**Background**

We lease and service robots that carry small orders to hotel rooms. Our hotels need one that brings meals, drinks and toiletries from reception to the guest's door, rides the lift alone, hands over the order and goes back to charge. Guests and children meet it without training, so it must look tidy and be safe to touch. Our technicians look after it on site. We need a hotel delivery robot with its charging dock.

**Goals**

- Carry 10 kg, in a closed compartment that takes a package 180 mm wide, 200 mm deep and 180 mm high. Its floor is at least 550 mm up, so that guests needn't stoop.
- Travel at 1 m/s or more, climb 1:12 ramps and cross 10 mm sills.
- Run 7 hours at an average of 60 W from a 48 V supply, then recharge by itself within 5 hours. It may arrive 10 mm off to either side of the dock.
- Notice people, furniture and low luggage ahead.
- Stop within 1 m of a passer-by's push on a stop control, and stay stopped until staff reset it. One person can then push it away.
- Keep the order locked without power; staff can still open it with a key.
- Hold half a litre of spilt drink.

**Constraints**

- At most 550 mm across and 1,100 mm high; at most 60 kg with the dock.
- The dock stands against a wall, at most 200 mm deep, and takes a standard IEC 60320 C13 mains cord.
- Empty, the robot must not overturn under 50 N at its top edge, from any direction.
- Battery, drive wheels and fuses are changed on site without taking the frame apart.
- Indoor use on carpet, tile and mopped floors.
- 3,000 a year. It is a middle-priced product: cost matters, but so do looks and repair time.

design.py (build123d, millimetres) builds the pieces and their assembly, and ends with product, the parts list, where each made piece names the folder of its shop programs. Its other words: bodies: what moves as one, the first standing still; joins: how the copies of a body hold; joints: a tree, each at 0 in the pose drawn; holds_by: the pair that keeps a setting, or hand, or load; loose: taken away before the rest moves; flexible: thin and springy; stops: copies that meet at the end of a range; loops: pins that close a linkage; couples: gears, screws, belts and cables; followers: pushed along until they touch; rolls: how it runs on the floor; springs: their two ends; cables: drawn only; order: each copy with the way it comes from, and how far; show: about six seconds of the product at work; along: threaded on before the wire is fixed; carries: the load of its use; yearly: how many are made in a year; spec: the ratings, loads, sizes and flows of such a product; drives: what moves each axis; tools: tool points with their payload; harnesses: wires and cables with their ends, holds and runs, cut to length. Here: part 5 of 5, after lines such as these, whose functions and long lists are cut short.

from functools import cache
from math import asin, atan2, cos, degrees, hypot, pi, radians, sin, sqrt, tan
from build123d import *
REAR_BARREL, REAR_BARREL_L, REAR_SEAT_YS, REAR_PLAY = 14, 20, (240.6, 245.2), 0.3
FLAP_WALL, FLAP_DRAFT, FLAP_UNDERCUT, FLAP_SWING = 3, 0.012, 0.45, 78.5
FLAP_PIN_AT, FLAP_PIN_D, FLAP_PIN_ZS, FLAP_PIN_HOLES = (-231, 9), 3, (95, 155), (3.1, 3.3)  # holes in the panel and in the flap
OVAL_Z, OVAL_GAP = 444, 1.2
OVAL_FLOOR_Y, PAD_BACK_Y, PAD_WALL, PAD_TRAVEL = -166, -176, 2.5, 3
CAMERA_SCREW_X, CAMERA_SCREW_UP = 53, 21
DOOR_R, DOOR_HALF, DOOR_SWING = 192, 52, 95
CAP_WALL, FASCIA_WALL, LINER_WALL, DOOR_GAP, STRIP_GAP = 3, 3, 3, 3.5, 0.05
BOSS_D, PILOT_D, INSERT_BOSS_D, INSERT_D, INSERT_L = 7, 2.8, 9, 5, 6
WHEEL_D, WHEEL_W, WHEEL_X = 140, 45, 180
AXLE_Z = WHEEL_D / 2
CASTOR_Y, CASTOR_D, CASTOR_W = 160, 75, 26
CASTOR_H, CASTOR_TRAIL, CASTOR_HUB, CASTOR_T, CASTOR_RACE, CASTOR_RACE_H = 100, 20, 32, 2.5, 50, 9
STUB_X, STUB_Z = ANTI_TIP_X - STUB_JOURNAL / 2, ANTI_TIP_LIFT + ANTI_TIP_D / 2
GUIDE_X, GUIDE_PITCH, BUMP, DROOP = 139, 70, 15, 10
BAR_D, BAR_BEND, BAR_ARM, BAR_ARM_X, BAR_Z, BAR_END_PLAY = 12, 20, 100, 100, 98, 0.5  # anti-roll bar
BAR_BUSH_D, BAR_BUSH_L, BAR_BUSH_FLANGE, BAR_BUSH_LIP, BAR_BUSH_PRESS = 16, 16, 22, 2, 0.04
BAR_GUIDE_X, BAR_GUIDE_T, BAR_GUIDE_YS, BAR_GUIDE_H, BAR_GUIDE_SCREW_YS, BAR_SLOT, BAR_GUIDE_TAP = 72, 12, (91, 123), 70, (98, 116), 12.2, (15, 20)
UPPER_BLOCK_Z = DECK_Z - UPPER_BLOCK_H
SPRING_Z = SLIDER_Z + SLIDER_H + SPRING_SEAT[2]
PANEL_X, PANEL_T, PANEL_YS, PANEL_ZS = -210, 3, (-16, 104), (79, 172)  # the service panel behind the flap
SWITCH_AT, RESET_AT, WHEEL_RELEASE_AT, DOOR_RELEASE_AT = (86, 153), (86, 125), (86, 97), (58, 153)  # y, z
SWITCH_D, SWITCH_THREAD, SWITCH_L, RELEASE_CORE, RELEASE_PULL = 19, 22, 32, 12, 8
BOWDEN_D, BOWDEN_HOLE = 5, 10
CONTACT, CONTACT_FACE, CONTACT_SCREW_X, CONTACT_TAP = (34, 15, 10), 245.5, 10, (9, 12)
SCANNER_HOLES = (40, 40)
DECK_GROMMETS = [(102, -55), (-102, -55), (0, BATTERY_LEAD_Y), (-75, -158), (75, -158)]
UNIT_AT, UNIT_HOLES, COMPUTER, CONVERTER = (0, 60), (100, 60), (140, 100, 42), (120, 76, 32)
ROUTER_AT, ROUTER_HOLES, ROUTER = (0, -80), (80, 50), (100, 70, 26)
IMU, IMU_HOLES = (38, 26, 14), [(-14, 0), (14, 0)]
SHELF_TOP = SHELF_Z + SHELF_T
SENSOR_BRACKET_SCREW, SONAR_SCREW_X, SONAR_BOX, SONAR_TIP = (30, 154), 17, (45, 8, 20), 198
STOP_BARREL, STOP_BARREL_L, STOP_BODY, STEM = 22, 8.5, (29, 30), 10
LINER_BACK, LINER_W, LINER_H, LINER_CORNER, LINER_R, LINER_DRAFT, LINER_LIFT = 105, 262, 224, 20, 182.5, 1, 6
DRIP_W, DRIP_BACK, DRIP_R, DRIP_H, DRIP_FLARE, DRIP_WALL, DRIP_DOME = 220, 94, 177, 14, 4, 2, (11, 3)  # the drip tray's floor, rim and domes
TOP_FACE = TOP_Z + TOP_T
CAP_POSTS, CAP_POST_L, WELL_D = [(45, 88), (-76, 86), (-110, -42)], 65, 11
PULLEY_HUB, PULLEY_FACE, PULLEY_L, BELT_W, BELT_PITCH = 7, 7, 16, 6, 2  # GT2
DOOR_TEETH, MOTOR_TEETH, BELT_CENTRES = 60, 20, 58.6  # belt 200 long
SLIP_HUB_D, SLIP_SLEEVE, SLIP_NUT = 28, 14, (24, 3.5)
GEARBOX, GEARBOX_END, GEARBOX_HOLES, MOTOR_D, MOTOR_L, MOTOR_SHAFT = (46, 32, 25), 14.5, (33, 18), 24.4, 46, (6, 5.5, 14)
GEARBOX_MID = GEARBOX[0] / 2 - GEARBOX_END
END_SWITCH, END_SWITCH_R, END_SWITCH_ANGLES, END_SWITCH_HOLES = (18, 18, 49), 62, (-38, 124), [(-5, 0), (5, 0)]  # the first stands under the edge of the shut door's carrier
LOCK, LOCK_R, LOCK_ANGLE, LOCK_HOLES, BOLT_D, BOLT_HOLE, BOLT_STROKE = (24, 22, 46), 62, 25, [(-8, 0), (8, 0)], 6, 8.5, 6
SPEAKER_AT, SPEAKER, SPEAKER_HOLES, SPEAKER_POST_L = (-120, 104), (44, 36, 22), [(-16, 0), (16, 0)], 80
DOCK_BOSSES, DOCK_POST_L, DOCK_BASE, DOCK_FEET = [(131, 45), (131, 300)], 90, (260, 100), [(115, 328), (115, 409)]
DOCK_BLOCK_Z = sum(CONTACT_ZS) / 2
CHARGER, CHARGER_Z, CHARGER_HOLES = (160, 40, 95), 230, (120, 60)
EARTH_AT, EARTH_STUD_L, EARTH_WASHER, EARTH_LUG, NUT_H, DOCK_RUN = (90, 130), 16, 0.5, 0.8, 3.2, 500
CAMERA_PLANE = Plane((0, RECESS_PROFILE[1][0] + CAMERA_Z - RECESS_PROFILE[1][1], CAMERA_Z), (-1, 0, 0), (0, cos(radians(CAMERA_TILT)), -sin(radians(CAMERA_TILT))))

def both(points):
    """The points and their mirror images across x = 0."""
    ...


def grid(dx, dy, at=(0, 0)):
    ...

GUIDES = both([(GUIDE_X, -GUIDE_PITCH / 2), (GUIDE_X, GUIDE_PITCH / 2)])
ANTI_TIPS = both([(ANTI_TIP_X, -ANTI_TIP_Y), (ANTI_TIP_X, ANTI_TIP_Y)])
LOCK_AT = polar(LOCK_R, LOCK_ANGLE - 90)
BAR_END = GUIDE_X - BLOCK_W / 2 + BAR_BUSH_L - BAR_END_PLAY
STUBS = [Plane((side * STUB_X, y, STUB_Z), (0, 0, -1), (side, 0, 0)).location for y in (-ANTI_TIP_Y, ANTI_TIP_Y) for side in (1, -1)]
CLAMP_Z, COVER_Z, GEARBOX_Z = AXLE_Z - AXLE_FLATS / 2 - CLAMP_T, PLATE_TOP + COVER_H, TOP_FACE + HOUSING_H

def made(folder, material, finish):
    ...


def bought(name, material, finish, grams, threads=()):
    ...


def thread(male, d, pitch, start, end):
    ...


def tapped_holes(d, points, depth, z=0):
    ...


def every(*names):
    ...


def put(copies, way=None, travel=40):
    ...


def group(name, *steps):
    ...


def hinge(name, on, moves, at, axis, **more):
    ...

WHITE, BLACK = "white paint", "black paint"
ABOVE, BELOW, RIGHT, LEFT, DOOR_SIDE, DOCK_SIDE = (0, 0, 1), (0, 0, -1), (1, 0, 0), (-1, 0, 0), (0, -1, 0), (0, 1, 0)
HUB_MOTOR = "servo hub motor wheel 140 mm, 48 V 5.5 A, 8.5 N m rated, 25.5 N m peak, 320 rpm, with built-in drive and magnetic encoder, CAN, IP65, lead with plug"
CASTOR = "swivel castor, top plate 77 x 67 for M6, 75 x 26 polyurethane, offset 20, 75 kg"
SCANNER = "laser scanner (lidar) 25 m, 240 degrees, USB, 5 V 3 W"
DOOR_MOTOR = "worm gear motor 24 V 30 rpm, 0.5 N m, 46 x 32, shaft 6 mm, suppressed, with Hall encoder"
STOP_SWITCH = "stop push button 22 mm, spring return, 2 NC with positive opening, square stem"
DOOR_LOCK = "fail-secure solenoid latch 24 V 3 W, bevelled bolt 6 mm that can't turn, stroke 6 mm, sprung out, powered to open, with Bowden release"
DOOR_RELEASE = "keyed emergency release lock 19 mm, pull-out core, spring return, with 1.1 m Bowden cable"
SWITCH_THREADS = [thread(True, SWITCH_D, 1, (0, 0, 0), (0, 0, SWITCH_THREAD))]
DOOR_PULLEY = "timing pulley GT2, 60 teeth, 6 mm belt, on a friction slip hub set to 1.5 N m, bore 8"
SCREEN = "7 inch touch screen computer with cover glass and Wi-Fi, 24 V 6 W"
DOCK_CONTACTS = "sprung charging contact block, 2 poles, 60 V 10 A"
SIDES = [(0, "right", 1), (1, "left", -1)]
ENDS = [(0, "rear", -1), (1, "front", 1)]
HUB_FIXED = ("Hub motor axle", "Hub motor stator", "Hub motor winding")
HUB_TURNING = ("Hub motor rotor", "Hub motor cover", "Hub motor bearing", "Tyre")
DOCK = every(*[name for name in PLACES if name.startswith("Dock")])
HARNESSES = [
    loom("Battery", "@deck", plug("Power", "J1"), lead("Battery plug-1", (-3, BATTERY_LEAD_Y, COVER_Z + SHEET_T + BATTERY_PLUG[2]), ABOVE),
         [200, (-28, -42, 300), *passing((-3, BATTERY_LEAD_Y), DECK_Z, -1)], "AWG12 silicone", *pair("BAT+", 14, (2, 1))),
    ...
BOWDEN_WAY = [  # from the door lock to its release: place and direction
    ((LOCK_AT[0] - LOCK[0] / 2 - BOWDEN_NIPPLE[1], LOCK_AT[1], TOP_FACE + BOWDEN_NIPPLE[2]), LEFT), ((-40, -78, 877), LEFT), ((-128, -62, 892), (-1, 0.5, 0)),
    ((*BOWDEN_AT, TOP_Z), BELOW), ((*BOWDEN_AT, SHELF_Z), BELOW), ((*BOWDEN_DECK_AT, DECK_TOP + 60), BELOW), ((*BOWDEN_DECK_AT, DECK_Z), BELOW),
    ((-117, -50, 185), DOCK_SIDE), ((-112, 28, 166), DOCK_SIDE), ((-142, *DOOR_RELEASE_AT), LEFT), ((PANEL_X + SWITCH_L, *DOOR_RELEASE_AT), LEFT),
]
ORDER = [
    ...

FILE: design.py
    group("deck", put("Deck-1"), put(every("Board standoff")[:4], BELOW), put(every("Deck grommet")[:-2] + ["Bowden grommet-1"], ABOVE),
          put(every("Lower post", "Laser scanner", "Scanner window"), ABOVE), put(every("Post screw")[:4] + every("Scanner screw"), BELOW),
          put("@contacts", BELOW), put("@service panel", BELOW), put(every("Angle screw")[4:] + every("Panel screw"), BELOW),
          put(every("Angle bracket")[:2] + every("Fan", "Braking resistor", "Power board", "LED carrier"), ABOVE),
          put(every("Angle screw")[:4] + every("Board screw")[:4] + every("Fan screw", "Resistor screw", "LED carrier screw"), ABOVE),
          put("LED strip-1", ABOVE)),
    put("@deck", ABOVE, 150), put(every("Deck screw"), ABOVE),
    put("Slot liner-1", ABOVE, 60), put(every("Slot screw"), DOCK_SIDE),
    *[step for k, (shelf, fitted) in enumerate((
        ("lower board shelf", [put(every("Board standoff")[4:8], BELOW), put(every("Motion board", "Converter", "Inertial unit"), ABOVE), put(every("Board screw")[4:8], ABOVE), put(every("Unit screw")[:4] + every("Inertial unit screw"), BELOW)]),
        ("upper board shelf", [put(every("Navigation computer", "Router"), ABOVE), put(every("Unit screw")[4:], BELOW)]))) for step in (
        group(shelf, put(f"Board shelf-{k + 1}"), put(every("Shelf nut")[4 * k:4 * k + 4:2], LEFT), put(every("Shelf nut")[4 * k + 1:4 * k + 4:2], RIGHT), put(every("Shelf grommet")[2 * k:2 * k + 2], ABOVE), *fitted),
        put(f"@{shelf}", ABOVE, 300), put(every("Shelf screw")[4 * k:4 * k + 4:2], RIGHT), put(every("Shelf screw")[4 * k + 1:4 * k + 4:2], LEFT))],
    *[group(f"shell bracket {k + 1}", put(f"Shell bracket-{k + 1}"), put(every("Shell nut")[4 * k:4 * k + 4] + every("Peg grommet")[2 * k:2 * k + 2], (LEFT, RIGHT)[k % 2])) for k in range(4)],
    group("shelf", put("Compartment shelf-1"), put(every("Clinch nut")[:4] + every("Deck grommet")[-2:] + ["Bowden grommet-2"], ABOVE), put(every("Clinch nut")[4:], BELOW),
          put(every("Upper post", "Door track"), ABOVE), put(every("Post screw")[8:12], BELOW), put(every("Track screw"), ABOVE),
          *[put(f"@shell bracket {k + 1}", BELOW) for k in range(4)], put(every("Bracket screw"), BELOW)),
    put("@shelf", ABOVE, 180), put(every("Post screw")[4:8], ABOVE),
    put(every("Liner spacer", "Liner rest"), ABOVE),
    group("liner", put("Compartment liner-1"), put("Compartment lamp-1", DOOR_SIDE, 320)), put("@liner", ABOVE, 260), put(every("Liner screw"), ABOVE),
    {"put": ["Drip tray-1"], "path": [(0, 0, 25), (0, -300, 0)]},
    group("door spindle", put("Door shaft-1"), put(every("Slip hub", "Door pulley"), BELOW, 60), put("Set screw-1", LEFT), put("Pivot spacer-1", BELOW)),
    # A sleeve through the empty lower seat backs the upper inner ring while the spindle goes in. The lower bearing follows, pushed on both rings, with the shaft's head and the housing's rim on the anvil.
    group("door pivot", put("Pivot housing-1"), put(["Pivot bearing outer ring-2", "Pivot bearing inner ring-2"], ABOVE), put("@door spindle", ABOVE),
          put(["Pivot bearing outer ring-1", "Pivot bearing inner ring-1"], BELOW), put("Shaft clip-1", LEFT)),
    group("door drive", put("Motor bracket-1"), put(every("Door gearbox", "Door motor", "Door motor shaft"), BELOW, 50), put(every("Gearbox screw"), ABOVE), put("Motor pulley-1", ABOVE), put("Set screw-2", LEFT)),
    group("speaker", put("Speaker-1"), put(every("Speaker post"), BELOW)),
    group("top plate", put("Top plate-1"), put(every("Board standoff")[8:], BELOW), put(every("Grommet", "Top Bowden grommet"), ABOVE),
          put("@door pivot", ABOVE), put(every("Housing screw"), BELOW), put("@door drive", ABOVE), put(every("Motor bracket screw"), ABOVE),
          {"put": ["Door belt-1"], "in_place": "wound"},  # endless: laid over both pulleys before the motor bracket is drawn back and screwed down
          put(every("End switch", "Door lock", "Door lock bolt", "Cap post", "Door board"), ABOVE), put("@speaker", ABOVE), put(every("Top plate screw", "Speaker screw") + every("Cap screw")[:3], BELOW), put(every("Board screw")[8:], ABOVE)),
    put("@top plate", ABOVE), put(every("Post screw")[12:], ABOVE),
    group("range sensors", put("Sensor bracket-1"), put(every("Sensor bracket nut"), ABOVE), put(every("Ultrasonic sensor"), DOCK_SIDE), put(every("Sensor screw"), DOOR_SIDE)),
    group("fascia", put("Sensor fascia-1"), put("Depth camera-1", tuple(-CAMERA_PLANE.z_dir)), put(every("Camera screw"), tuple(CAMERA_PLANE.z_dir), 20), put("@range sensors", DOOR_SIDE, 140), put(every("Fascia screw")[:4], DOOR_SIDE)),
    put("@fascia", DOCK_SIDE, 200), put(every("Fascia screw")[4:], DOOR_SIDE, 20), put(every("Sensor bracket screw"), BELOW),
    group("door", put("Door-1"), put("Door carrier-1", ABOVE), put(every("Door screw"), BELOW)), put("@door", ABOVE, 320), put(every("Hub screw"), ABOVE),
    group("door-side skirt", put("Door-side skirt-1"), put("Rear sensor-1", DOOR_SIDE), put("Rear sensor nut-1", DOCK_SIDE)),
    put("@door-side skirt", DOOR_SIDE, 250), put("Sensor-side skirt-1", DOCK_SIDE, 250), put(every("Skirt screw"), BELOW),
    put("Light ring-1", ABOVE, 740),
    *[put(every(*HUB_FIXED, *HUB_TURNING)[k::2], BELOW, 120) for k, _, _ in SIDES], put(every("Axle clamp"), BELOW), put(every("Clamp screw"), BELOW, 50),
    *[step for k in range(len(STUBS)) for step in (
        group(f"anti-tip {k + 1}", put(f"Anti-tip axle-{k + 1}"), put(f"Anti-tip wheel-{k + 1}", (RIGHT, LEFT)[k % 2]), put(f"Anti-tip clip-{k + 1}", ABOVE)),
        put(f"@anti-tip {k + 1}", BELOW), put(every("Anti-tip screw")[k::len(STUBS)], BELOW))],
    put("Battery-1", BELOW, 150), put("Battery hatch-1", BELOW), put(every("Hatch screw"), BELOW),
    group("door-side shell", put("Door-side shell-1"), put(every("Stop switch", "Stop plunger"), DOCK_SIDE), put("Stop switch nut-1", DOOR_SIDE), put("Stop pad-1", DOOR_SIDE, 60),
          put(every("Pad washer"), DOCK_SIDE), put(every("Pad screw"), DOCK_SIDE)),
    put("Sensor-side shell-1", DOCK_SIDE, 250),
    *[step for k, side, _ in SIDES for step in (group(f"{side} cheek", put(f"{side} cheek-1".capitalize()), put(f"Jamb rod-{k + 1}", BELOW, 210)), put(f"@{side} cheek", ABOVE, 300))],
    put(every("Upper shell screw")[::2], RIGHT), put(every("Upper shell screw")[1::2], LEFT),
    put("Top cap-1", ABOVE, 160), put(every("Cap screw")[3:], ABOVE, 70),
    put(every("Glass tape"), ABOVE), put(every("Screen glass", "Screen computer"), ABOVE),
    put("@door-side shell", DOOR_SIDE, 250), put(every("Shell screw")[::2], RIGHT), put(every("Shell screw")[1::2], LEFT),
    put("Side strip-1", RIGHT), put("Side strip-2", LEFT),
    group("dock back", put("Dock back plate-1"), put("Dock earth stud-1", DOCK_SIDE), put(every("Dock charger", "Dock earth washer"), DOOR_SIDE), *[put(nut, DOOR_SIDE) for nut in every("Dock earth nut")],
          put(every("Dock screw")[4:], DOCK_SIDE), put("Dock inlet-1", RIGHT), put(every("Dock foot"), BELOW)),
    group("dock", put("Dock housing-1"), put(every("Dock insert", "Dock reed switch"), DOCK_SIDE), put(every("Dock contact block", "Dock contact"), DOCK_SIDE), put(every("Dock block screw", "Dock post"), DOCK_SIDE),
          put("@dock back", DOCK_SIDE, 120), put(every("Dock screw")[:4], DOCK_SIDE), put("Dock cord plug-1", RIGHT)),
    put("@dock", DOCK_SIDE, 60),
]

product = {
    "name": "Hotel delivery robot",
    "yearly": 3000,
    "pieces": {
        "Bottom plate": made("bottom_plate", "mild steel S235", BLACK),
        "Castor bridge": made("castor_bridge", "mild steel S235", BLACK),
        "Castor nut": {"bought": "CLINCH M6"},
        "Castor plate": bought(CASTOR, "zinc steel", "zinc steel", 153),
        "Castor fork": bought(CASTOR, "zinc steel", "zinc steel", 194),
        "Castor wheel": bought(CASTOR, "rubber", "grey rubber", 87),
        "Castor screw": {"bought": "ISO7380 M6x12"},
        "Bridge screw": {"bought": "ISO7380 M6x12"},

        "Anti-tip axle": made("anti_tip_axle", "free-cutting steel 11SMnPb30", "zinc steel"),
        "Anti-tip wheel": bought("polyurethane wheel 50 x 12, bore 8, sealed ball bearing, aluminium centre, black non-marking tread, 60 kg", "rubber", "black rubber", 45),
        "Anti-tip clip": {"bought": "DIN6799 7"},
        "Anti-tip screw": {"bought": "ISO7380 M5x20"},
        "Guide rod": made("guide_rod", "hardened shaft steel", "chrome"),
        "Pillar": made("pillar", "aluminium 6061-T6", "aluminium"),
        "Chassis screw": {"bought": "ISO7380 M6x25"},
        "Rebound buffer": bought("polyurethane buffer ring 12 x 26 x 6.5", "rubber", "black rubber", 3),
        "Wheel slider": made("wheel_slider", "aluminium 6061-T6", "aluminium"),
        "Guide bush": bought("linear ball bush 12 x 21 x 30, standard, 410 N", "bearing steel", "ground steel", 32),
        "Spring seat": {"bought": "ISO7089 M14"},
        "Bar bush": bought("flanged plain bush 12.2 x 16 x 17, flange 22, plastic", "PA6", "white plastic", 2),
        "Anti-roll bar": made("anti_roll_bar", "mild steel S235", "zinc steel"),
        "Bar guide": made("bar_guide", "acetal (POM)", "white plastic"),
        "Bar guide screw": {"bought": "ISO7380 M5x25"},
        "Hub motor axle": bought(HUB_MOTOR, "steel", "steel", 100),
        "Hub motor stator": bought(HUB_MOTOR, "electrical steel", "dark grey steel", 800),
        "Hub motor winding": bought(HUB_MOTOR, "copper", "copper", 380),
        "Hub motor rotor": bought(HUB_MOTOR, "steel", "black paint", 1050),
        "Hub motor cover": bought(HUB_MOTOR, "aluminium", "black paint", 130),
        "Hub motor bearing": bought(HUB_MOTOR, "steel", "steel", 40),
        "Tyre": bought(HUB_MOTOR, "rubber", "dark grey rubber", 260),
        "Axle clamp": made("axle_clamp", "mild steel S235", "zinc steel"),
        "Clamp screw": {"bought": "ISO7380 M5x16"},
        "Bump buffer": bought("polyurethane buffer sleeve 12 x 20 x 46", "rubber", "black rubber", 11),
        "Suspension spring": made("suspension_spring", "spring steel", "blackened steel"),
        "Upper block": made("upper_block", "aluminium 6061-T6", "aluminium"),
        "Rod screw": {"bought": "ISO7380 M6x20"},
        "Battery hatch": made("battery_hatch", "steel DC01", BLACK),
        "Hatch screw": {"bought": "ISO7380 M5x12"},
        "Battery": bought("lithium battery pack 48 V 10 Ah (480 Wh), 13S4P, with protection board, 30 A fuse, thermistor and blind-mate socket", "lithium cells", "blue plastic", 4300),
        "Battery pad": bought("self-adhesive soft PU foam pad 140 x 104 x 6", "foam", "black foam", 4),
        "Battery cover": made("battery_cover", "steel DC01", "zinc steel"),
        "Battery plug": bought("blind-mate battery connector, 2 poles, 60 V 40 A, floating 2 mm, with AWG12 leads", "PA6", "black plastic", 25),
        "Battery plug screw": {"bought": "ISO7380 M3x6"},
        "Cover screw": {"bought": "ISO7380 M4x8"},
        "Tie mount": bought("self-adhesive cable tie mount 12.5 x 12.5", "PA6", "white plastic", 0.3),
        "Service panel": made("service_panel", "steel DC01", "zinc steel"),
        "Panel screw": {"bought": "ISO7380 M4x8"},
        "Power switch": bought("panel push button 19 mm, latching, flush, 60 V 5 A", "stainless steel", "stainless steel", 22, SWITCH_THREADS),
        "Reset button": bought("panel push button 19 mm, momentary, flush, blue, 1 NO, 60 V 5 A", "stainless steel", "blue paint", 22, SWITCH_THREADS),
        "Wheel release button": bought("panel push button 19 mm, latching, flush, yellow, 2 NC, 60 V 10 A", "stainless steel", "yellow paint", 24, SWITCH_THREADS),
        "Door release": bought(DOOR_RELEASE, "zinc alloy", "chrome", 45, SWITCH_THREADS),
        "Door release core": bought(DOOR_RELEASE, "brass", "nickel", 22),
        "Power switch nut": bought("panel nut M19 x 1", "brass", "nickel", 3, [thread(False, SWITCH_D, 1, (0, 0, 0), (0, 0, 3))]),
        "Service flap": made("service_flap", "ABS", WHITE),
        "Flap magnet": {"bought": "MAGNET 6x3"},
        "Flap pin": made("flap_pin", "stainless steel 304", "stainless steel"),
        "Deck": made("deck", "mild steel S235", BLACK),
        "Deck screw": {"bought": "ISO7380 M6x16"},
        "Deck grommet": {**bought("push-in rubber grommet for a 25 mm hole, 25 x 19, 4 mm panel", "rubber", "black rubber", 3), "flexible": True},
        "Angle bracket": made("angle_bracket", "mild steel S235", "zinc steel"),
        "Angle screw": {"bought": "ISO7380 M4x8"},
        "Contact insulator": made("contact_insulator", "acetal (POM)", "white plastic"),
        "Insulator screw": {"bought": "ISO7380 M4x8"},
        "Charge contact": made("charge_contact", "brass C360", "nickel"),
        "Contact screw": {"bought": "ISO7380 M4x10"},
        "Terminal sleeve": bought("spacer sleeve 4.3 x 8 x 5, brass", "brass", "nickel", 1.5),
        "Terminal screw": {"bought": "ISO7380 M4x12"},
        "Homing magnet": {"bought": "MAGNET 12x8"},
        "Board standoff": {"bought": "STANDOFF M3x10"},
        "Power board": made("power_board", "FR4", "green"),
        "Motion board": made("motion_board", "FR4", "green"),
        "Door board": made("door_board", "FR4", "green"),
        "Board screw": {"bought": "ISO7380 M3x6"},
        "Fan": bought("axial fan 60 x 60 x 15, 12 V 1.5 W, 28 m3/h", "PBT", "black plastic", 40),
        "Fan screw": {"bought": "ISO7380 M3x20"},
        "Braking resistor": bought("aluminium-housed braking resistor 3.3 ohm 50 W", "aluminium", "gold", 35),
        "Resistor screw": {"bought": "ISO7380 M3x8"},
        "Laser scanner": bought(SCANNER, "aluminium", "dark grey paint", 230, tapped_holes(3, grid(*SCANNER_HOLES), 6)),
        "Scanner window": bought(SCANNER, "PC", "#101040 plastic", 70),
        "Scanner screw": {"bought": "ISO7380 M3x8"},
        "LED carrier": made("led_carrier", "ABS", "white plastic"),
        "LED carrier screw": {"bought": "ISO7380 M3x8"},
        "LED strip": bought("addressable RGB LED strip 12 V 8 W, 120 LEDs, self-adhesive", "polyimide", "white plastic", 25),
        "Slot liner": made("slot_liner", "ABS", "white plastic"),
        "Slot screw": {"bought": "ISO7380 M4x8"},
        "Lower post": made("lower_post", "aluminium 6063-T6", "aluminium"),
        "Upper post": made("upper_post", "aluminium 6063-T6", "aluminium"),
        "Post screw": {"bought": "ISO7380 M6x16"},
        "Board shelf": made("board_shelf", "steel DC01", "zinc steel"),
        "Shelf grommet": {**bought("push-in rubber grommet for a 25 mm hole, 25 x 19, 2 mm panel", "rubber", "black rubber", 3), "flexible": True},
        "Shelf nut": {"bought": "CLINCH M5"},
        "Shelf screw": {"bought": "ISO7380 M5x25"},
        "Converter": bought("DC converter 36 to 72 V in, 24 V 5 A out, short-circuit proof", "aluminium", "aluminium", 450, tapped_holes(4, grid(*UNIT_HOLES), 8)),
        "Inertial unit": bought("inertial measuring unit, 6 axes, 5 V, CAN", "aluminium", "red paint", 25, tapped_holes(3, IMU_HOLES, 6)),
        "Inertial unit screw": {"bought": "ISO7380 M3x6"},
        "Navigation computer": bought("fanless industrial computer 24 V 20 W", "aluminium", "dark grey paint", 900, tapped_holes(4, grid(*UNIT_HOLES), 8)),
        "Router": bought("4G and Wi-Fi router with three aerials, 24 V 3 W", "steel", "black paint", 260, tapped_holes(4, grid(*ROUTER_HOLES), 8)),
        "Unit screw": {"bought": "ISO7380 M4x8"},
        "Compartment shelf": made("compartment_shelf", "aluminium 5052-H32", "aluminium"),
        "Grommet": {**bought("push-in rubber grommet for a 25 mm hole, 25 x 19, 3 mm panel", "rubber", "black rubber", 3), "flexible": True},
        "Bowden grommet": {**bought("push-in rubber grommet for a 10 mm hole, 10 x 5, 4 mm panel", "rubber", "black rubber", 0.7), "flexible": True},
        "Top Bowden grommet": {**bought("push-in rubber grommet for a 10 mm hole, 10 x 5, 3 mm panel", "rubber", "black rubber", 0.6), "flexible": True},
        "Clinch nut": {"bought": "CLINCH M4"},
        "Shell bracket": made("shell_bracket", "steel DC01", "zinc steel"),
        "Shell nut": {"bought": "CLINCH M4"},
        "Peg grommet": {**bought("rubber grommet for a 6.4 mm hole, 6.4 x 4, 2 mm panel", "rubber", "black rubber", 0.3), "flexible": True},
        "Bracket screw": {"bought": "ISO7380 M4x12"},
        "Door track": made("door_track", "acetal (POM)", "black plastic"),
        "Track screw": {"bought": "ISO7380 M3x8"},
        "Liner spacer": bought("spacer sleeve 4.3 x 12 x 6", "PA6", "white plastic", 0.7),
        "Liner rest": bought("self-adhesive rubber bumper 20 x 20 x 6", "rubber", "black rubber", 2.8),
        "Compartment liner": made("compartment_liner", "ABS", "light grey plastic"),
        "Liner screw": {"bought": "ISO7380 M4x16"},
        "Drip tray": made("drip_tray", "PP", "light grey plastic"),
        "Compartment lamp": bought("LED light bar 24 V 1.5 W, self-adhesive", "PC", "white plastic", 14),
        "Top plate": made("top_plate", "aluminium 5052-H32", "aluminium"),
        "Pivot housing": made("pivot_housing", "aluminium 6061-T6", "aluminium"),
        "Housing screw": {"bought": "ISO7380 M4x10"},
        "Pivot bearing outer ring": {"bought": "BEARING 608"},
        "Pivot bearing inner ring": {"bought": "BEARING 608"},
        "Door shaft": made("door_shaft", "stainless steel 303", "stainless steel"),
        "Pivot spacer": bought("spacer sleeve 8.2 x 12 x 3", "steel", "zinc steel", 1.4),
        "Shaft clip": {"bought": "DIN6799 7"},
        "Slip hub": bought(DOOR_PULLEY, "steel", "blackened steel", 42, [thread(False, 3, 0.5, (-4, 0, PULLEY_HUB / 2), (-SLIP_HUB_D / 2, 0, PULLEY_HUB / 2))]),
        "Door pulley": bought(DOOR_PULLEY, "aluminium 6061", "aluminium", 18),
        "Motor pulley": bought("timing pulley GT2, 20 teeth, 6 mm belt, bore 6", "aluminium 6061", "aluminium", 5, [thread(False, 3, 0.5, (-3, 0, PULLEY_HUB / 2), (-8, 0, PULLEY_HUB / 2))]),
        "Set screw": {"bought": "ISO4026 M3x5"},
        "Door belt": {**bought("timing belt GT2, 2 mm pitch, 6 wide, endless, 200 long, 100 teeth", "rubber", "black rubber", 1.5), "flexible": True},
        "Motor bracket": made("motor_bracket", "steel DC01", "zinc steel"),
        "Motor bracket screw": {"bought": "ISO7380 M3x6"},
        "Door gearbox": bought(DOOR_MOTOR, "zinc alloy", "zinc alloy", 95, tapped_holes(3, grid(*GEARBOX_HOLES, (GEARBOX_MID, 0)), -5)),
        "Door motor": bought(DOOR_MOTOR, "nickel steel", "nickel", 62),
        "Door motor shaft": bought(DOOR_MOTOR, "steel", "steel", 9),
        "Gearbox screw": {"bought": "ISO7380 M3x6"},
        "End switch": bought("inductive proximity switch 18 x 18, 5 mm range, 24 V, NPN", "PBT", "orange plastic", 25, tapped_holes(3, END_SWITCH_HOLES, 6)),
        "Door lock": bought(DOOR_LOCK, "zinc steel", "zinc steel", 105, tapped_holes(3, LOCK_HOLES, 6)),
        "Door lock bolt": bought(DOOR_LOCK, "steel", "steel", 9),
        "Speaker post": bought("male-female hexagon standoff M4 x 80 + 6, 8 across flats", "zinc steel", "zinc steel", 34, tapped_holes(4, [(0, 0)], 8) + [thread(True, 4, 0.7, (0, 0, SPEAKER_POST_L), (0, 0, SPEAKER_POST_L + INSERT_L))]),
        "Speaker screw": {"bought": "ISO7380 M4x8"},
        "Speaker": bought("boxed loudspeaker 4 ohm 3 W", "ABS", "black plastic", 35, tapped_holes(4, SPEAKER_HOLES, 8)),
        "Top plate screw": {"bought": "ISO7380 M3x8"},
        "Cap post": bought("hexagon standoff M4 x 65, 8 across flats", "zinc steel", "zinc steel", 26, tapped_holes(4, [(0, 0)], 8) + tapped_holes(4, [(0, 0)], -8, CAP_POST_L)),
        "Cap screw": {"bought": "ISO7380 M4x10"},
        "Door": made("door", "PC", "#08080a plastic"),
        "Door carrier": made("door_carrier", "mild steel S235", "zinc steel"),
        "Door screw": {"bought": "ISO7380 M4x8"},
        "Hub screw": {"bought": "ISO7380 M4x8"},
        "Sensor fascia": made("sensor_fascia", "ABS", WHITE),
        "Depth camera": bought("stereo depth camera, USB, 5 V 2 W", "aluminium", "black paint", 150, tapped_holes(3, both([(CAMERA_SCREW_X, CAMERA_SCREW_UP)]), -6)),
        "Camera screw": {"bought": "ISO7380 M3x8"},
        "Sensor bracket": made("sensor_bracket", "steel DC01", "zinc steel"),
        "Ultrasonic sensor": bought("ultrasonic range sensor, two 16 mm transducers, 5 V", "ABS", "dark grey plastic", 14, tapped_holes(3, both([(SONAR_SCREW_X, 0)]), 6)),
        "Sensor screw": {"bought": "ISO7380 M3x6"},
        "Fascia screw": {"bought": "TAPPING 3.5x9.5"},
        "Sensor bracket nut": {"bought": "CLINCH M4"},
        "Sensor bracket screw": {"bought": "ISO7380 M4x10"},
        "Door-side skirt": made("door_side_skirt", "ABS", WHITE),
        "Rear sensor": bought("sealed ultrasonic range sensor M14 x 1, 0.03 to 1.5 m, 75 degrees, 5 V, one signal wire", "ABS", "white plastic", 6, [thread(True, REAR_BARREL, 1, (0, 0, 0), (0, 0, REAR_BARREL_L))]),
        "Rear sensor nut": bought("panel nut M14 x 1", "PA6", "black plastic", 0.4, [thread(False, REAR_BARREL, 1, (0, 0, 0), (0, 0, 3))]),
        "Sensor-side skirt": made("sensor_side_skirt", "ABS", WHITE),
        "Skirt screw": {"bought": "ISO7380 M4x10"},
        "Light ring": made("light_ring", "PC", "#c8ffe6 plastic"),
        "Door-side shell": made("door_side_shell", "ABS", WHITE),
        "Stop switch": bought(STOP_SWITCH, "PBT", "black plastic", 30, [thread(True, STOP_BARREL, 1, (0, 0, 0), (0, 0, STOP_BARREL_L))]),
        "Stop plunger": bought(STOP_SWITCH, "acetal (POM)", "red plastic", 4),
        "Stop switch nut": bought("panel nut M22 x 1", "brass", "nickel", 4, [thread(False, STOP_BARREL, 1, (0, 0, 0), (0, 0, 3))]),
        "Stop pad": made("stop_pad", "ABS", WHITE),
        "Pad washer": bought("large washer ISO 7093, 3.7 x 11 x 0.8", "zinc steel", "zinc steel", 0.5),
        "Pad screw": {"bought": "TAPPING 3.5x9.5"},
        "Sensor-side shell": made("sensor_side_shell", "ABS", WHITE),
        "Right cheek": made("right_cheek", "ABS", WHITE),
        "Left cheek": made("left_cheek", "ABS", WHITE),
        "Jamb rod": made("jamb_rod", "stainless steel 304", "stainless steel"),
        "Shell screw": {"bought": "ISO10642 M4x14"},
        "Upper shell screw": {"bought": "ISO10642 M4x10"},
        "Side strip": made("side_strip", "ABS", "#14181c plastic"),
        "Top cap": made("top_cap", "PC-ABS", WHITE),
        "Glass tape": made("glass_tape", "foam", "black foam"),
        "Screen glass": bought(SCREEN, "glass", "#08080a plastic", 260),
        "Screen computer": bought(SCREEN, "ABS", "black plastic", 260),
        "Dock back plate": made("dock_back_plate", "steel DC01", "dark grey paint"),
        "Dock housing": made("dock_housing", "ABS V0", "white plastic"),
        "Dock insert": {"bought": "INSERT M4x6"},
        "Dock post": bought("male-female hexagon standoff M4 x 90 + 6, 8 across flats", "zinc steel", "zinc steel", 38, tapped_holes(4, [(0, 0)], 8) + [thread(True, 4, 0.7, (0, 0, DOCK_POST_L), (0, 0, DOCK_POST_L + INSERT_L))]),
        "Dock screw": {"bought": "ISO7380 M4x8"},
        "Dock charger": bought("enclosed lithium charger 230 V to 54.6 V 3 A, fused, class I with earth terminal, output dead until its enable input is closed, wakes a pack from 0 V", "aluminium", "aluminium", 650, tapped_holes(4, grid(*CHARGER_HOLES), 8)),
        "Dock contact block": bought(DOCK_CONTACTS, "PA6", "black plastic", 50),
        "Dock contact": bought(DOCK_CONTACTS, "copper", "nickel", 20),
        "Dock block screw": {"bought": "TAPPING 3.5x9.5"},
        "Dock reed switch": bought("reed switch in a self-adhesive case 32 x 12 x 7, 1 NO, 10 to 15 AT, with leads", "ABS", "black plastic", 4),
        "Dock inlet": bought("IEC appliance inlet C14, 10 A, snap-in, 2 mm panel", "PA6", "black plastic", 11),
        "Dock cord plug": bought("mains cord 3 x 0.75 mm2, 2 m, with moulded C13 connector", "PVC", "black plastic", 35),
        "Dock earth stud": {"bought": "STUD M4x16"},
        "Dock earth washer": bought("serrated lock washer DIN 6798 A 4.3", "zinc steel", "zinc steel", 0.1),
        "Dock earth nut": {"bought": "ISO4032 M4"},
        "Dock foot": {"bought": "FOOT 10x3"},
    },
    "bodies": {
        "frame": ["Bottom plate-1"],
        **{f"{side} slider": every("Wheel slider", "Guide bush", "Spring seat", "Bar bush", "Axle clamp", "Clamp screw", *HUB_FIXED)[k::2] for k, side, _ in SIDES},
        "anti-roll bar": ["Anti-roll bar-1"],
        **{f"{side} wheel": every(*HUB_TURNING)[k::2] for k, side, _ in SIDES},
        **{f"{end} castor fork": [f"Castor fork-{k + 1}"] for k, end, _ in ENDS},
        **{f"{end} castor wheel": [f"Castor wheel-{k + 1}"] for k, end, _ in ENDS},
        **{f"anti-tip wheel {k + 1}": [wheel] for k, wheel in enumerate(every("Anti-tip wheel"))},
        "door": every("Door", "Door carrier", "Door screw", "Hub screw", "Door shaft", "Slip hub", "Door pulley", "Pivot spacer", "Pivot bearing inner ring", "Shaft clip") + ["Set screw-1"],
        "door motor": ["Door motor shaft-1", "Motor pulley-1", "Set screw-2"],
        "lock bolt": ["Door lock bolt-1"],
        "release core": ["Door release core-1"],
        "service flap": every("Service flap", "Flap magnet"),
        "stop pad": every("Stop pad", "Pad washer", "Pad screw"),
        "stop plunger": ["Stop plunger-1"],
        "dock": DOCK,
    },
    "joins": [
        *[[bush, f"Wheel slider-{k % 2 + 1}", "glue"] for k, bush in enumerate(every("Guide bush"))],  # retaining compound; the stops bear on the slider, so they carry no thrust
        *[[bush, f"Wheel slider-{k + 1}", "press"] for k, bush in enumerate(every("Bar bush"))],
        *[[mount, "Battery cover-1", "glue"] for mount in every("Tie mount")],
        ["Flap magnet-1", "Service flap-1", "glue"],
        ["Flap pin-1", "Service panel-1", "glue"],
        ["Homing magnet-1", "Angle bracket-3", "glue"],
        ["Dock reed switch-1", "Dock housing-1", "glue"],
        *[[buffer, rod, "press"] for buffer, rod in zip(every("Bump buffer", "Rebound buffer"), 2 * every("Guide rod"))],
        *[[standoff, ("Deck-1", "Board shelf-1", "Top plate-1")[k // 4], "press"] for k, standoff in enumerate(every("Board standoff"))],
        *[[nut, "Compartment shelf-1", "press"] for nut in every("Clinch nut")],
        *[[ring, "Pivot housing-1", "press"] for ring in every("Pivot bearing outer ring")],
        *[[ring, "Door shaft-1", "press"] for ring in every("Pivot bearing inner ring")],  # a push fit, shut in by spacer and clip
        *[[nut, f"Castor bridge-{k // 4 + 1}", "press"] for k, nut in enumerate(every("Castor nut"))],
        *[[nut, f"Shell bracket-{k // 4 + 1}", "press"] for k, nut in enumerate(every("Shell nut"))],
        *[[nut, "Sensor bracket-1", "press"] for nut in every("Sensor bracket nut")],
        ["Dock earth stud-1", "Dock back plate-1", "press"],
        *[[rest, "Compartment shelf-1", "glue"] for rest in every("Liner rest")],
        ["Battery pad-1", "Battery cover-1", "glue"],
        *[["LED strip-1", carrier, "glue"] for carrier in every("LED carrier")],
        ["Compartment lamp-1", "Compartment liner-1", "glue"],
        *[["Glass tape-1", face, "glue"] for face in ("Top cap-1", "Screen glass-1")],
        ["Screen computer-1", "Screen glass-1", "glue"],
        *[[ring, "Deck-1" if k < len(DECK_GROMMETS) else "Compartment shelf-1", "snap"] for k, ring in enumerate(every("Deck grommet"))],
        ["Grommet-1", "Top plate-1", "snap"],
        *[[ring, plate, "snap"] for ring, plate in zip(every("Bowden grommet", "Top Bowden grommet"), every("Deck", "Compartment shelf", "Top plate"))],
        *[[f"Side strip-{k // 2 % 2 + 1}", ring, "press"] for k, ring in enumerate(every("Peg grommet"))],
        *[[nut, f"Board shelf-{k // 4 + 1}", "press"] for k, nut in enumerate(every("Shelf nut"))],
        *[[rod, cheek, "glue"] for rod, cheek in zip(every("Jamb rod"), every("Right cheek", "Left cheek"))],
        ["Drip tray-1", "Compartment liner-1", "rests"],
        ["Dock cord plug-1", "Dock inlet-1", "press"],  # its contacts grip the inlet's pins
        *[[insert, "Dock housing-1", "press"] for insert in every("Dock insert")],  # knurled and set with heat
        *[[foot, "Dock back plate-1", "glue"] for foot in every("Dock foot")],
        ["Dock inlet-1", "Dock back plate-1", "snap"],
    ],
    "joints": [
        *[{"name": f"{side} suspension", "type": "slide", "on": "frame", "moves": f"{side} slider", "at": (s * GUIDE_X, 0, AXLE_Z), "axis": ABOVE, "range": [-DROOP, BUMP]} for _, side, s in SIDES],
        hinge("anti-roll bar", "right slider", "anti-roll bar", (BAR_END - BAR_BUSH_L / 2, 0, BAR_Z), RIGHT),
        *[hinge(f"{side} wheel", f"{side} slider", f"{side} wheel", (s * WHEEL_X, 0, AXLE_Z), RIGHT) for _, side, s in SIDES],
        *[hinge(f"{end} castor swivel", "frame", f"{end} castor fork", (0, s * CASTOR_Y, CASTOR_H), ABOVE) for _, end, s in ENDS],
        *[hinge(f"{end} castor wheel", f"{end} castor fork", f"{end} castor wheel", (0, s * CASTOR_Y - CASTOR_TRAIL, CASTOR_D / 2), RIGHT) for _, end, s in ENDS],
        *[hinge(f"anti-tip wheel {k + 1}", "frame", f"anti-tip wheel {k + 1}", (*at, STUB_Z), RIGHT) for k, at in enumerate(ANTI_TIPS)],  # they turn only on a sill, or when the robot leans
        hinge("door", "frame", "door", (0, 0, GEARBOX_Z), ABOVE, range=[0, DOOR_SWING], after={"door lock": BOLT_STROKE}),
        {"name": "door lock", "type": "slide", "on": "frame", "moves": "lock bolt", "at": (*LOCK_AT, TOP_FACE + LOCK[2]), "axis": BELOW, "range": [0, BOLT_STROKE], "holds_by": ["Door lock-1", "Door lock bolt-1"]},  # the spring is inside the bought lock
        {"name": "door release", "type": "slide", "on": "frame", "moves": "release core", "at": (PANEL_X, *DOOR_RELEASE_AT), "axis": LEFT, "range": [0, RELEASE_PULL]},  # its cable only pulls, so the solenoid moves the bolt without it
        hinge("service flap", "frame", "service flap", (*FLAP_PIN_AT, sum(FLAP_PIN_ZS) / 2), ABOVE, range=[0, FLAP_SWING]),
        hinge("door motor", "frame", "door motor", (0, BELT_CENTRES, GEARBOX_Z), ABOVE),
        {"name": "stop pad", "type": "slide", "on": "frame", "moves": "stop pad", "at": (0, PAD_BACK_Y, OVAL_Z), "axis": DOCK_SIDE, "range": [0, PAD_TRAVEL]},  # it can also rock on its pins
        {"name": "stop button", "type": "slide", "on": "frame", "moves": "stop plunger", "at": (0, OVAL_FLOOR_Y, OVAL_Z), "axis": DOCK_SIDE, "range": [0, PAD_TRAVEL], "holds_by": ["Stop switch-1", "Stop plunger-1"]},  # the return spring is inside the bought switch
        {"name": "docking", "type": "slide", "on": "frame", "moves": "dock", "at": (0, CONTACT_FACE, DOCK_BLOCK_Z), "axis": DOCK_SIDE, "range": [0, DOCK_RUN], "loose": True},  # the dock stands on the floor by itself, and the robot drives away from it
    ],
    "loops": [  # the bar's twist, 1 mm between the wheels for 50 N, is left out
        {"between": ["frame", "anti-roll bar"], "type": "slot", "at": (BAR_GUIDE_X, BAR_ARM, BAR_Z), "axis": RIGHT, "along": DOCK_SIDE},
        {"between": ["left slider", "anti-roll bar"], "at": (BAR_BUSH_L / 2 - BAR_END, 0, BAR_Z), "axis": RIGHT},
    ],
    "stops": [
        *[{"joint": f"{side} suspension", "at": BUMP, "between": [f"Spring seat-{k + 1}", f"Bump buffer-{k + 1}"]} for k, side, _ in SIDES],
        *[{"joint": f"{side} suspension", "at": -DROOP, "between": [f"Wheel slider-{k + 1}", f"Rebound buffer-{k + 1}"]} for k, side, _ in SIDES],
        *[{"joint": "stop button", "at": at, "between": ["Stop plunger-1", "Stop switch-1"]} for at in (0, PAD_TRAVEL)],
        {"joint": "stop pad", "at": 0, "between": ["Pad washer-1", "Door-side shell-1"]},
        {"joint": "stop pad", "at": PAD_TRAVEL, "between": ["Stop pad-1", "Stop plunger-1"]},
        *[{"joint": "door lock", "at": at, "between": ["Door lock bolt-1", "Door lock-1"]} for at in (0, BOLT_STROKE)],
        *[{"joint": "door release", "at": at, "between": ["Door release core-1", "Door release-1"]} for at in (0, RELEASE_PULL)],
        {"joint": "service flap", "at": 0, "between": ["Flap magnet-1", "Service panel-1"]},
        {"joint": "service flap", "at": FLAP_SWING, "between": ["Service flap-1", "Service panel-1"]},
    ],
    "followers": [{"joint": "stop button", "between": ["Stop plunger-1", "Stop pad-1"], "toward": -1}],
    "couples": [{"follows": "door motor", "drive": "door", "between": ["Motor pulley-1", "Door pulley-1"], "belt": "Door belt-1"}],
    "springs": [{"copy": f"Suspension spring-{k + 1}", "from": ["frame", (x, y, UPPER_BLOCK_Z)], "to": [f"{SIDES[k % 2][1]} slider", (x, y, SPRING_Z)]} for k, (x, y) in enumerate(GUIDES)],
    "rolls": {"along": DOOR_SIDE, "wheels": [[f"{side} wheel", f"Tyre-{k + 1}"] for k, side, _ in SIDES] + [[f"{end} castor wheel", f"Castor wheel-{k + 1}"] for k, end, _ in ENDS]},
    # The leading castor is 140 mm ahead: the trailing one starts to lift at 1.85 m/s2, springs included, and empty at 1.6.
    # The controller keeps braking and slope together under 1.5 m/s2, halves the speed on ramps, and takes sills (10 mm; 15 on a dry floor) at 0.4 m/s.
    "drives": [
        *[{"joint": f"{side} wheel", "by": [f"Hub motor stator-{k + 1}", f"Hub motor rotor-{k + 1}"], "rated": 8.5, "peak": 25.5, "speed": 984} for k, side, _ in SIDES],
        {"joint": "door", "by": ["Door gearbox-1", "Door motor shaft-1"], "rated": 0.5, "peak": 1.4, "speed": 48},  # the driver's current limit sets the peak: 7 N at the door's edge
        {"joint": "door lock", "by": ["Door lock-1", "Door lock bolt-1"], "rated": 2, "peak": 2, "speed": 100},
    ],
    "tools": [{"on": "Drip tray-1", "at": (0, -30, SHELF_TOP + LINER_LIFT + LINER_WALL + DRIP_WALL), "payload_kg": 10}],
    "carries": [{"on": ["Drip tray-1"], "newtons": 100}],
    "harnesses": HARNESSES,
    "cables": [{"d": BOWDEN_D, "finish": "black rubber", "through": [["frame", at, way] for at, way in BOWDEN_WAY]}],
    "order": ORDER,
    "show": [
        {"light": True, "seconds": 0.4},
        {"move": {"roll": 2 * CASTOR_TRAIL, "docking": 2 * CASTOR_TRAIL, "rear castor swivel": 180, "front castor swivel": 180}, "seconds": 0.6},
        {"move": {"roll": DOCK_RUN, "docking": DOCK_RUN, "right suspension": 0}, "seconds": 1.2},
        {"move": {"door lock": BOLT_STROKE}, "seconds": 0.1},
        {"move": {"door": DOOR_SWING}, "seconds": 2},
        {"move": {"door": 0}, "seconds": 2},
        {"move": {"door lock": 0}, "seconds": 0.1},
        {"move": {"roll": DOCK_RUN - 2 * CASTOR_TRAIL, "docking": DOCK_RUN - 2 * CASTOR_TRAIL, "rear castor swivel": 0, "front castor swivel": 0}, "seconds": 0.6},
        {"move": {"roll": 0, "docking": 0}, "seconds": 1.2},
    ],
    "spec": {"grams": 51000, "volts": 48, "watts": 60, "run_hours": 7},
}
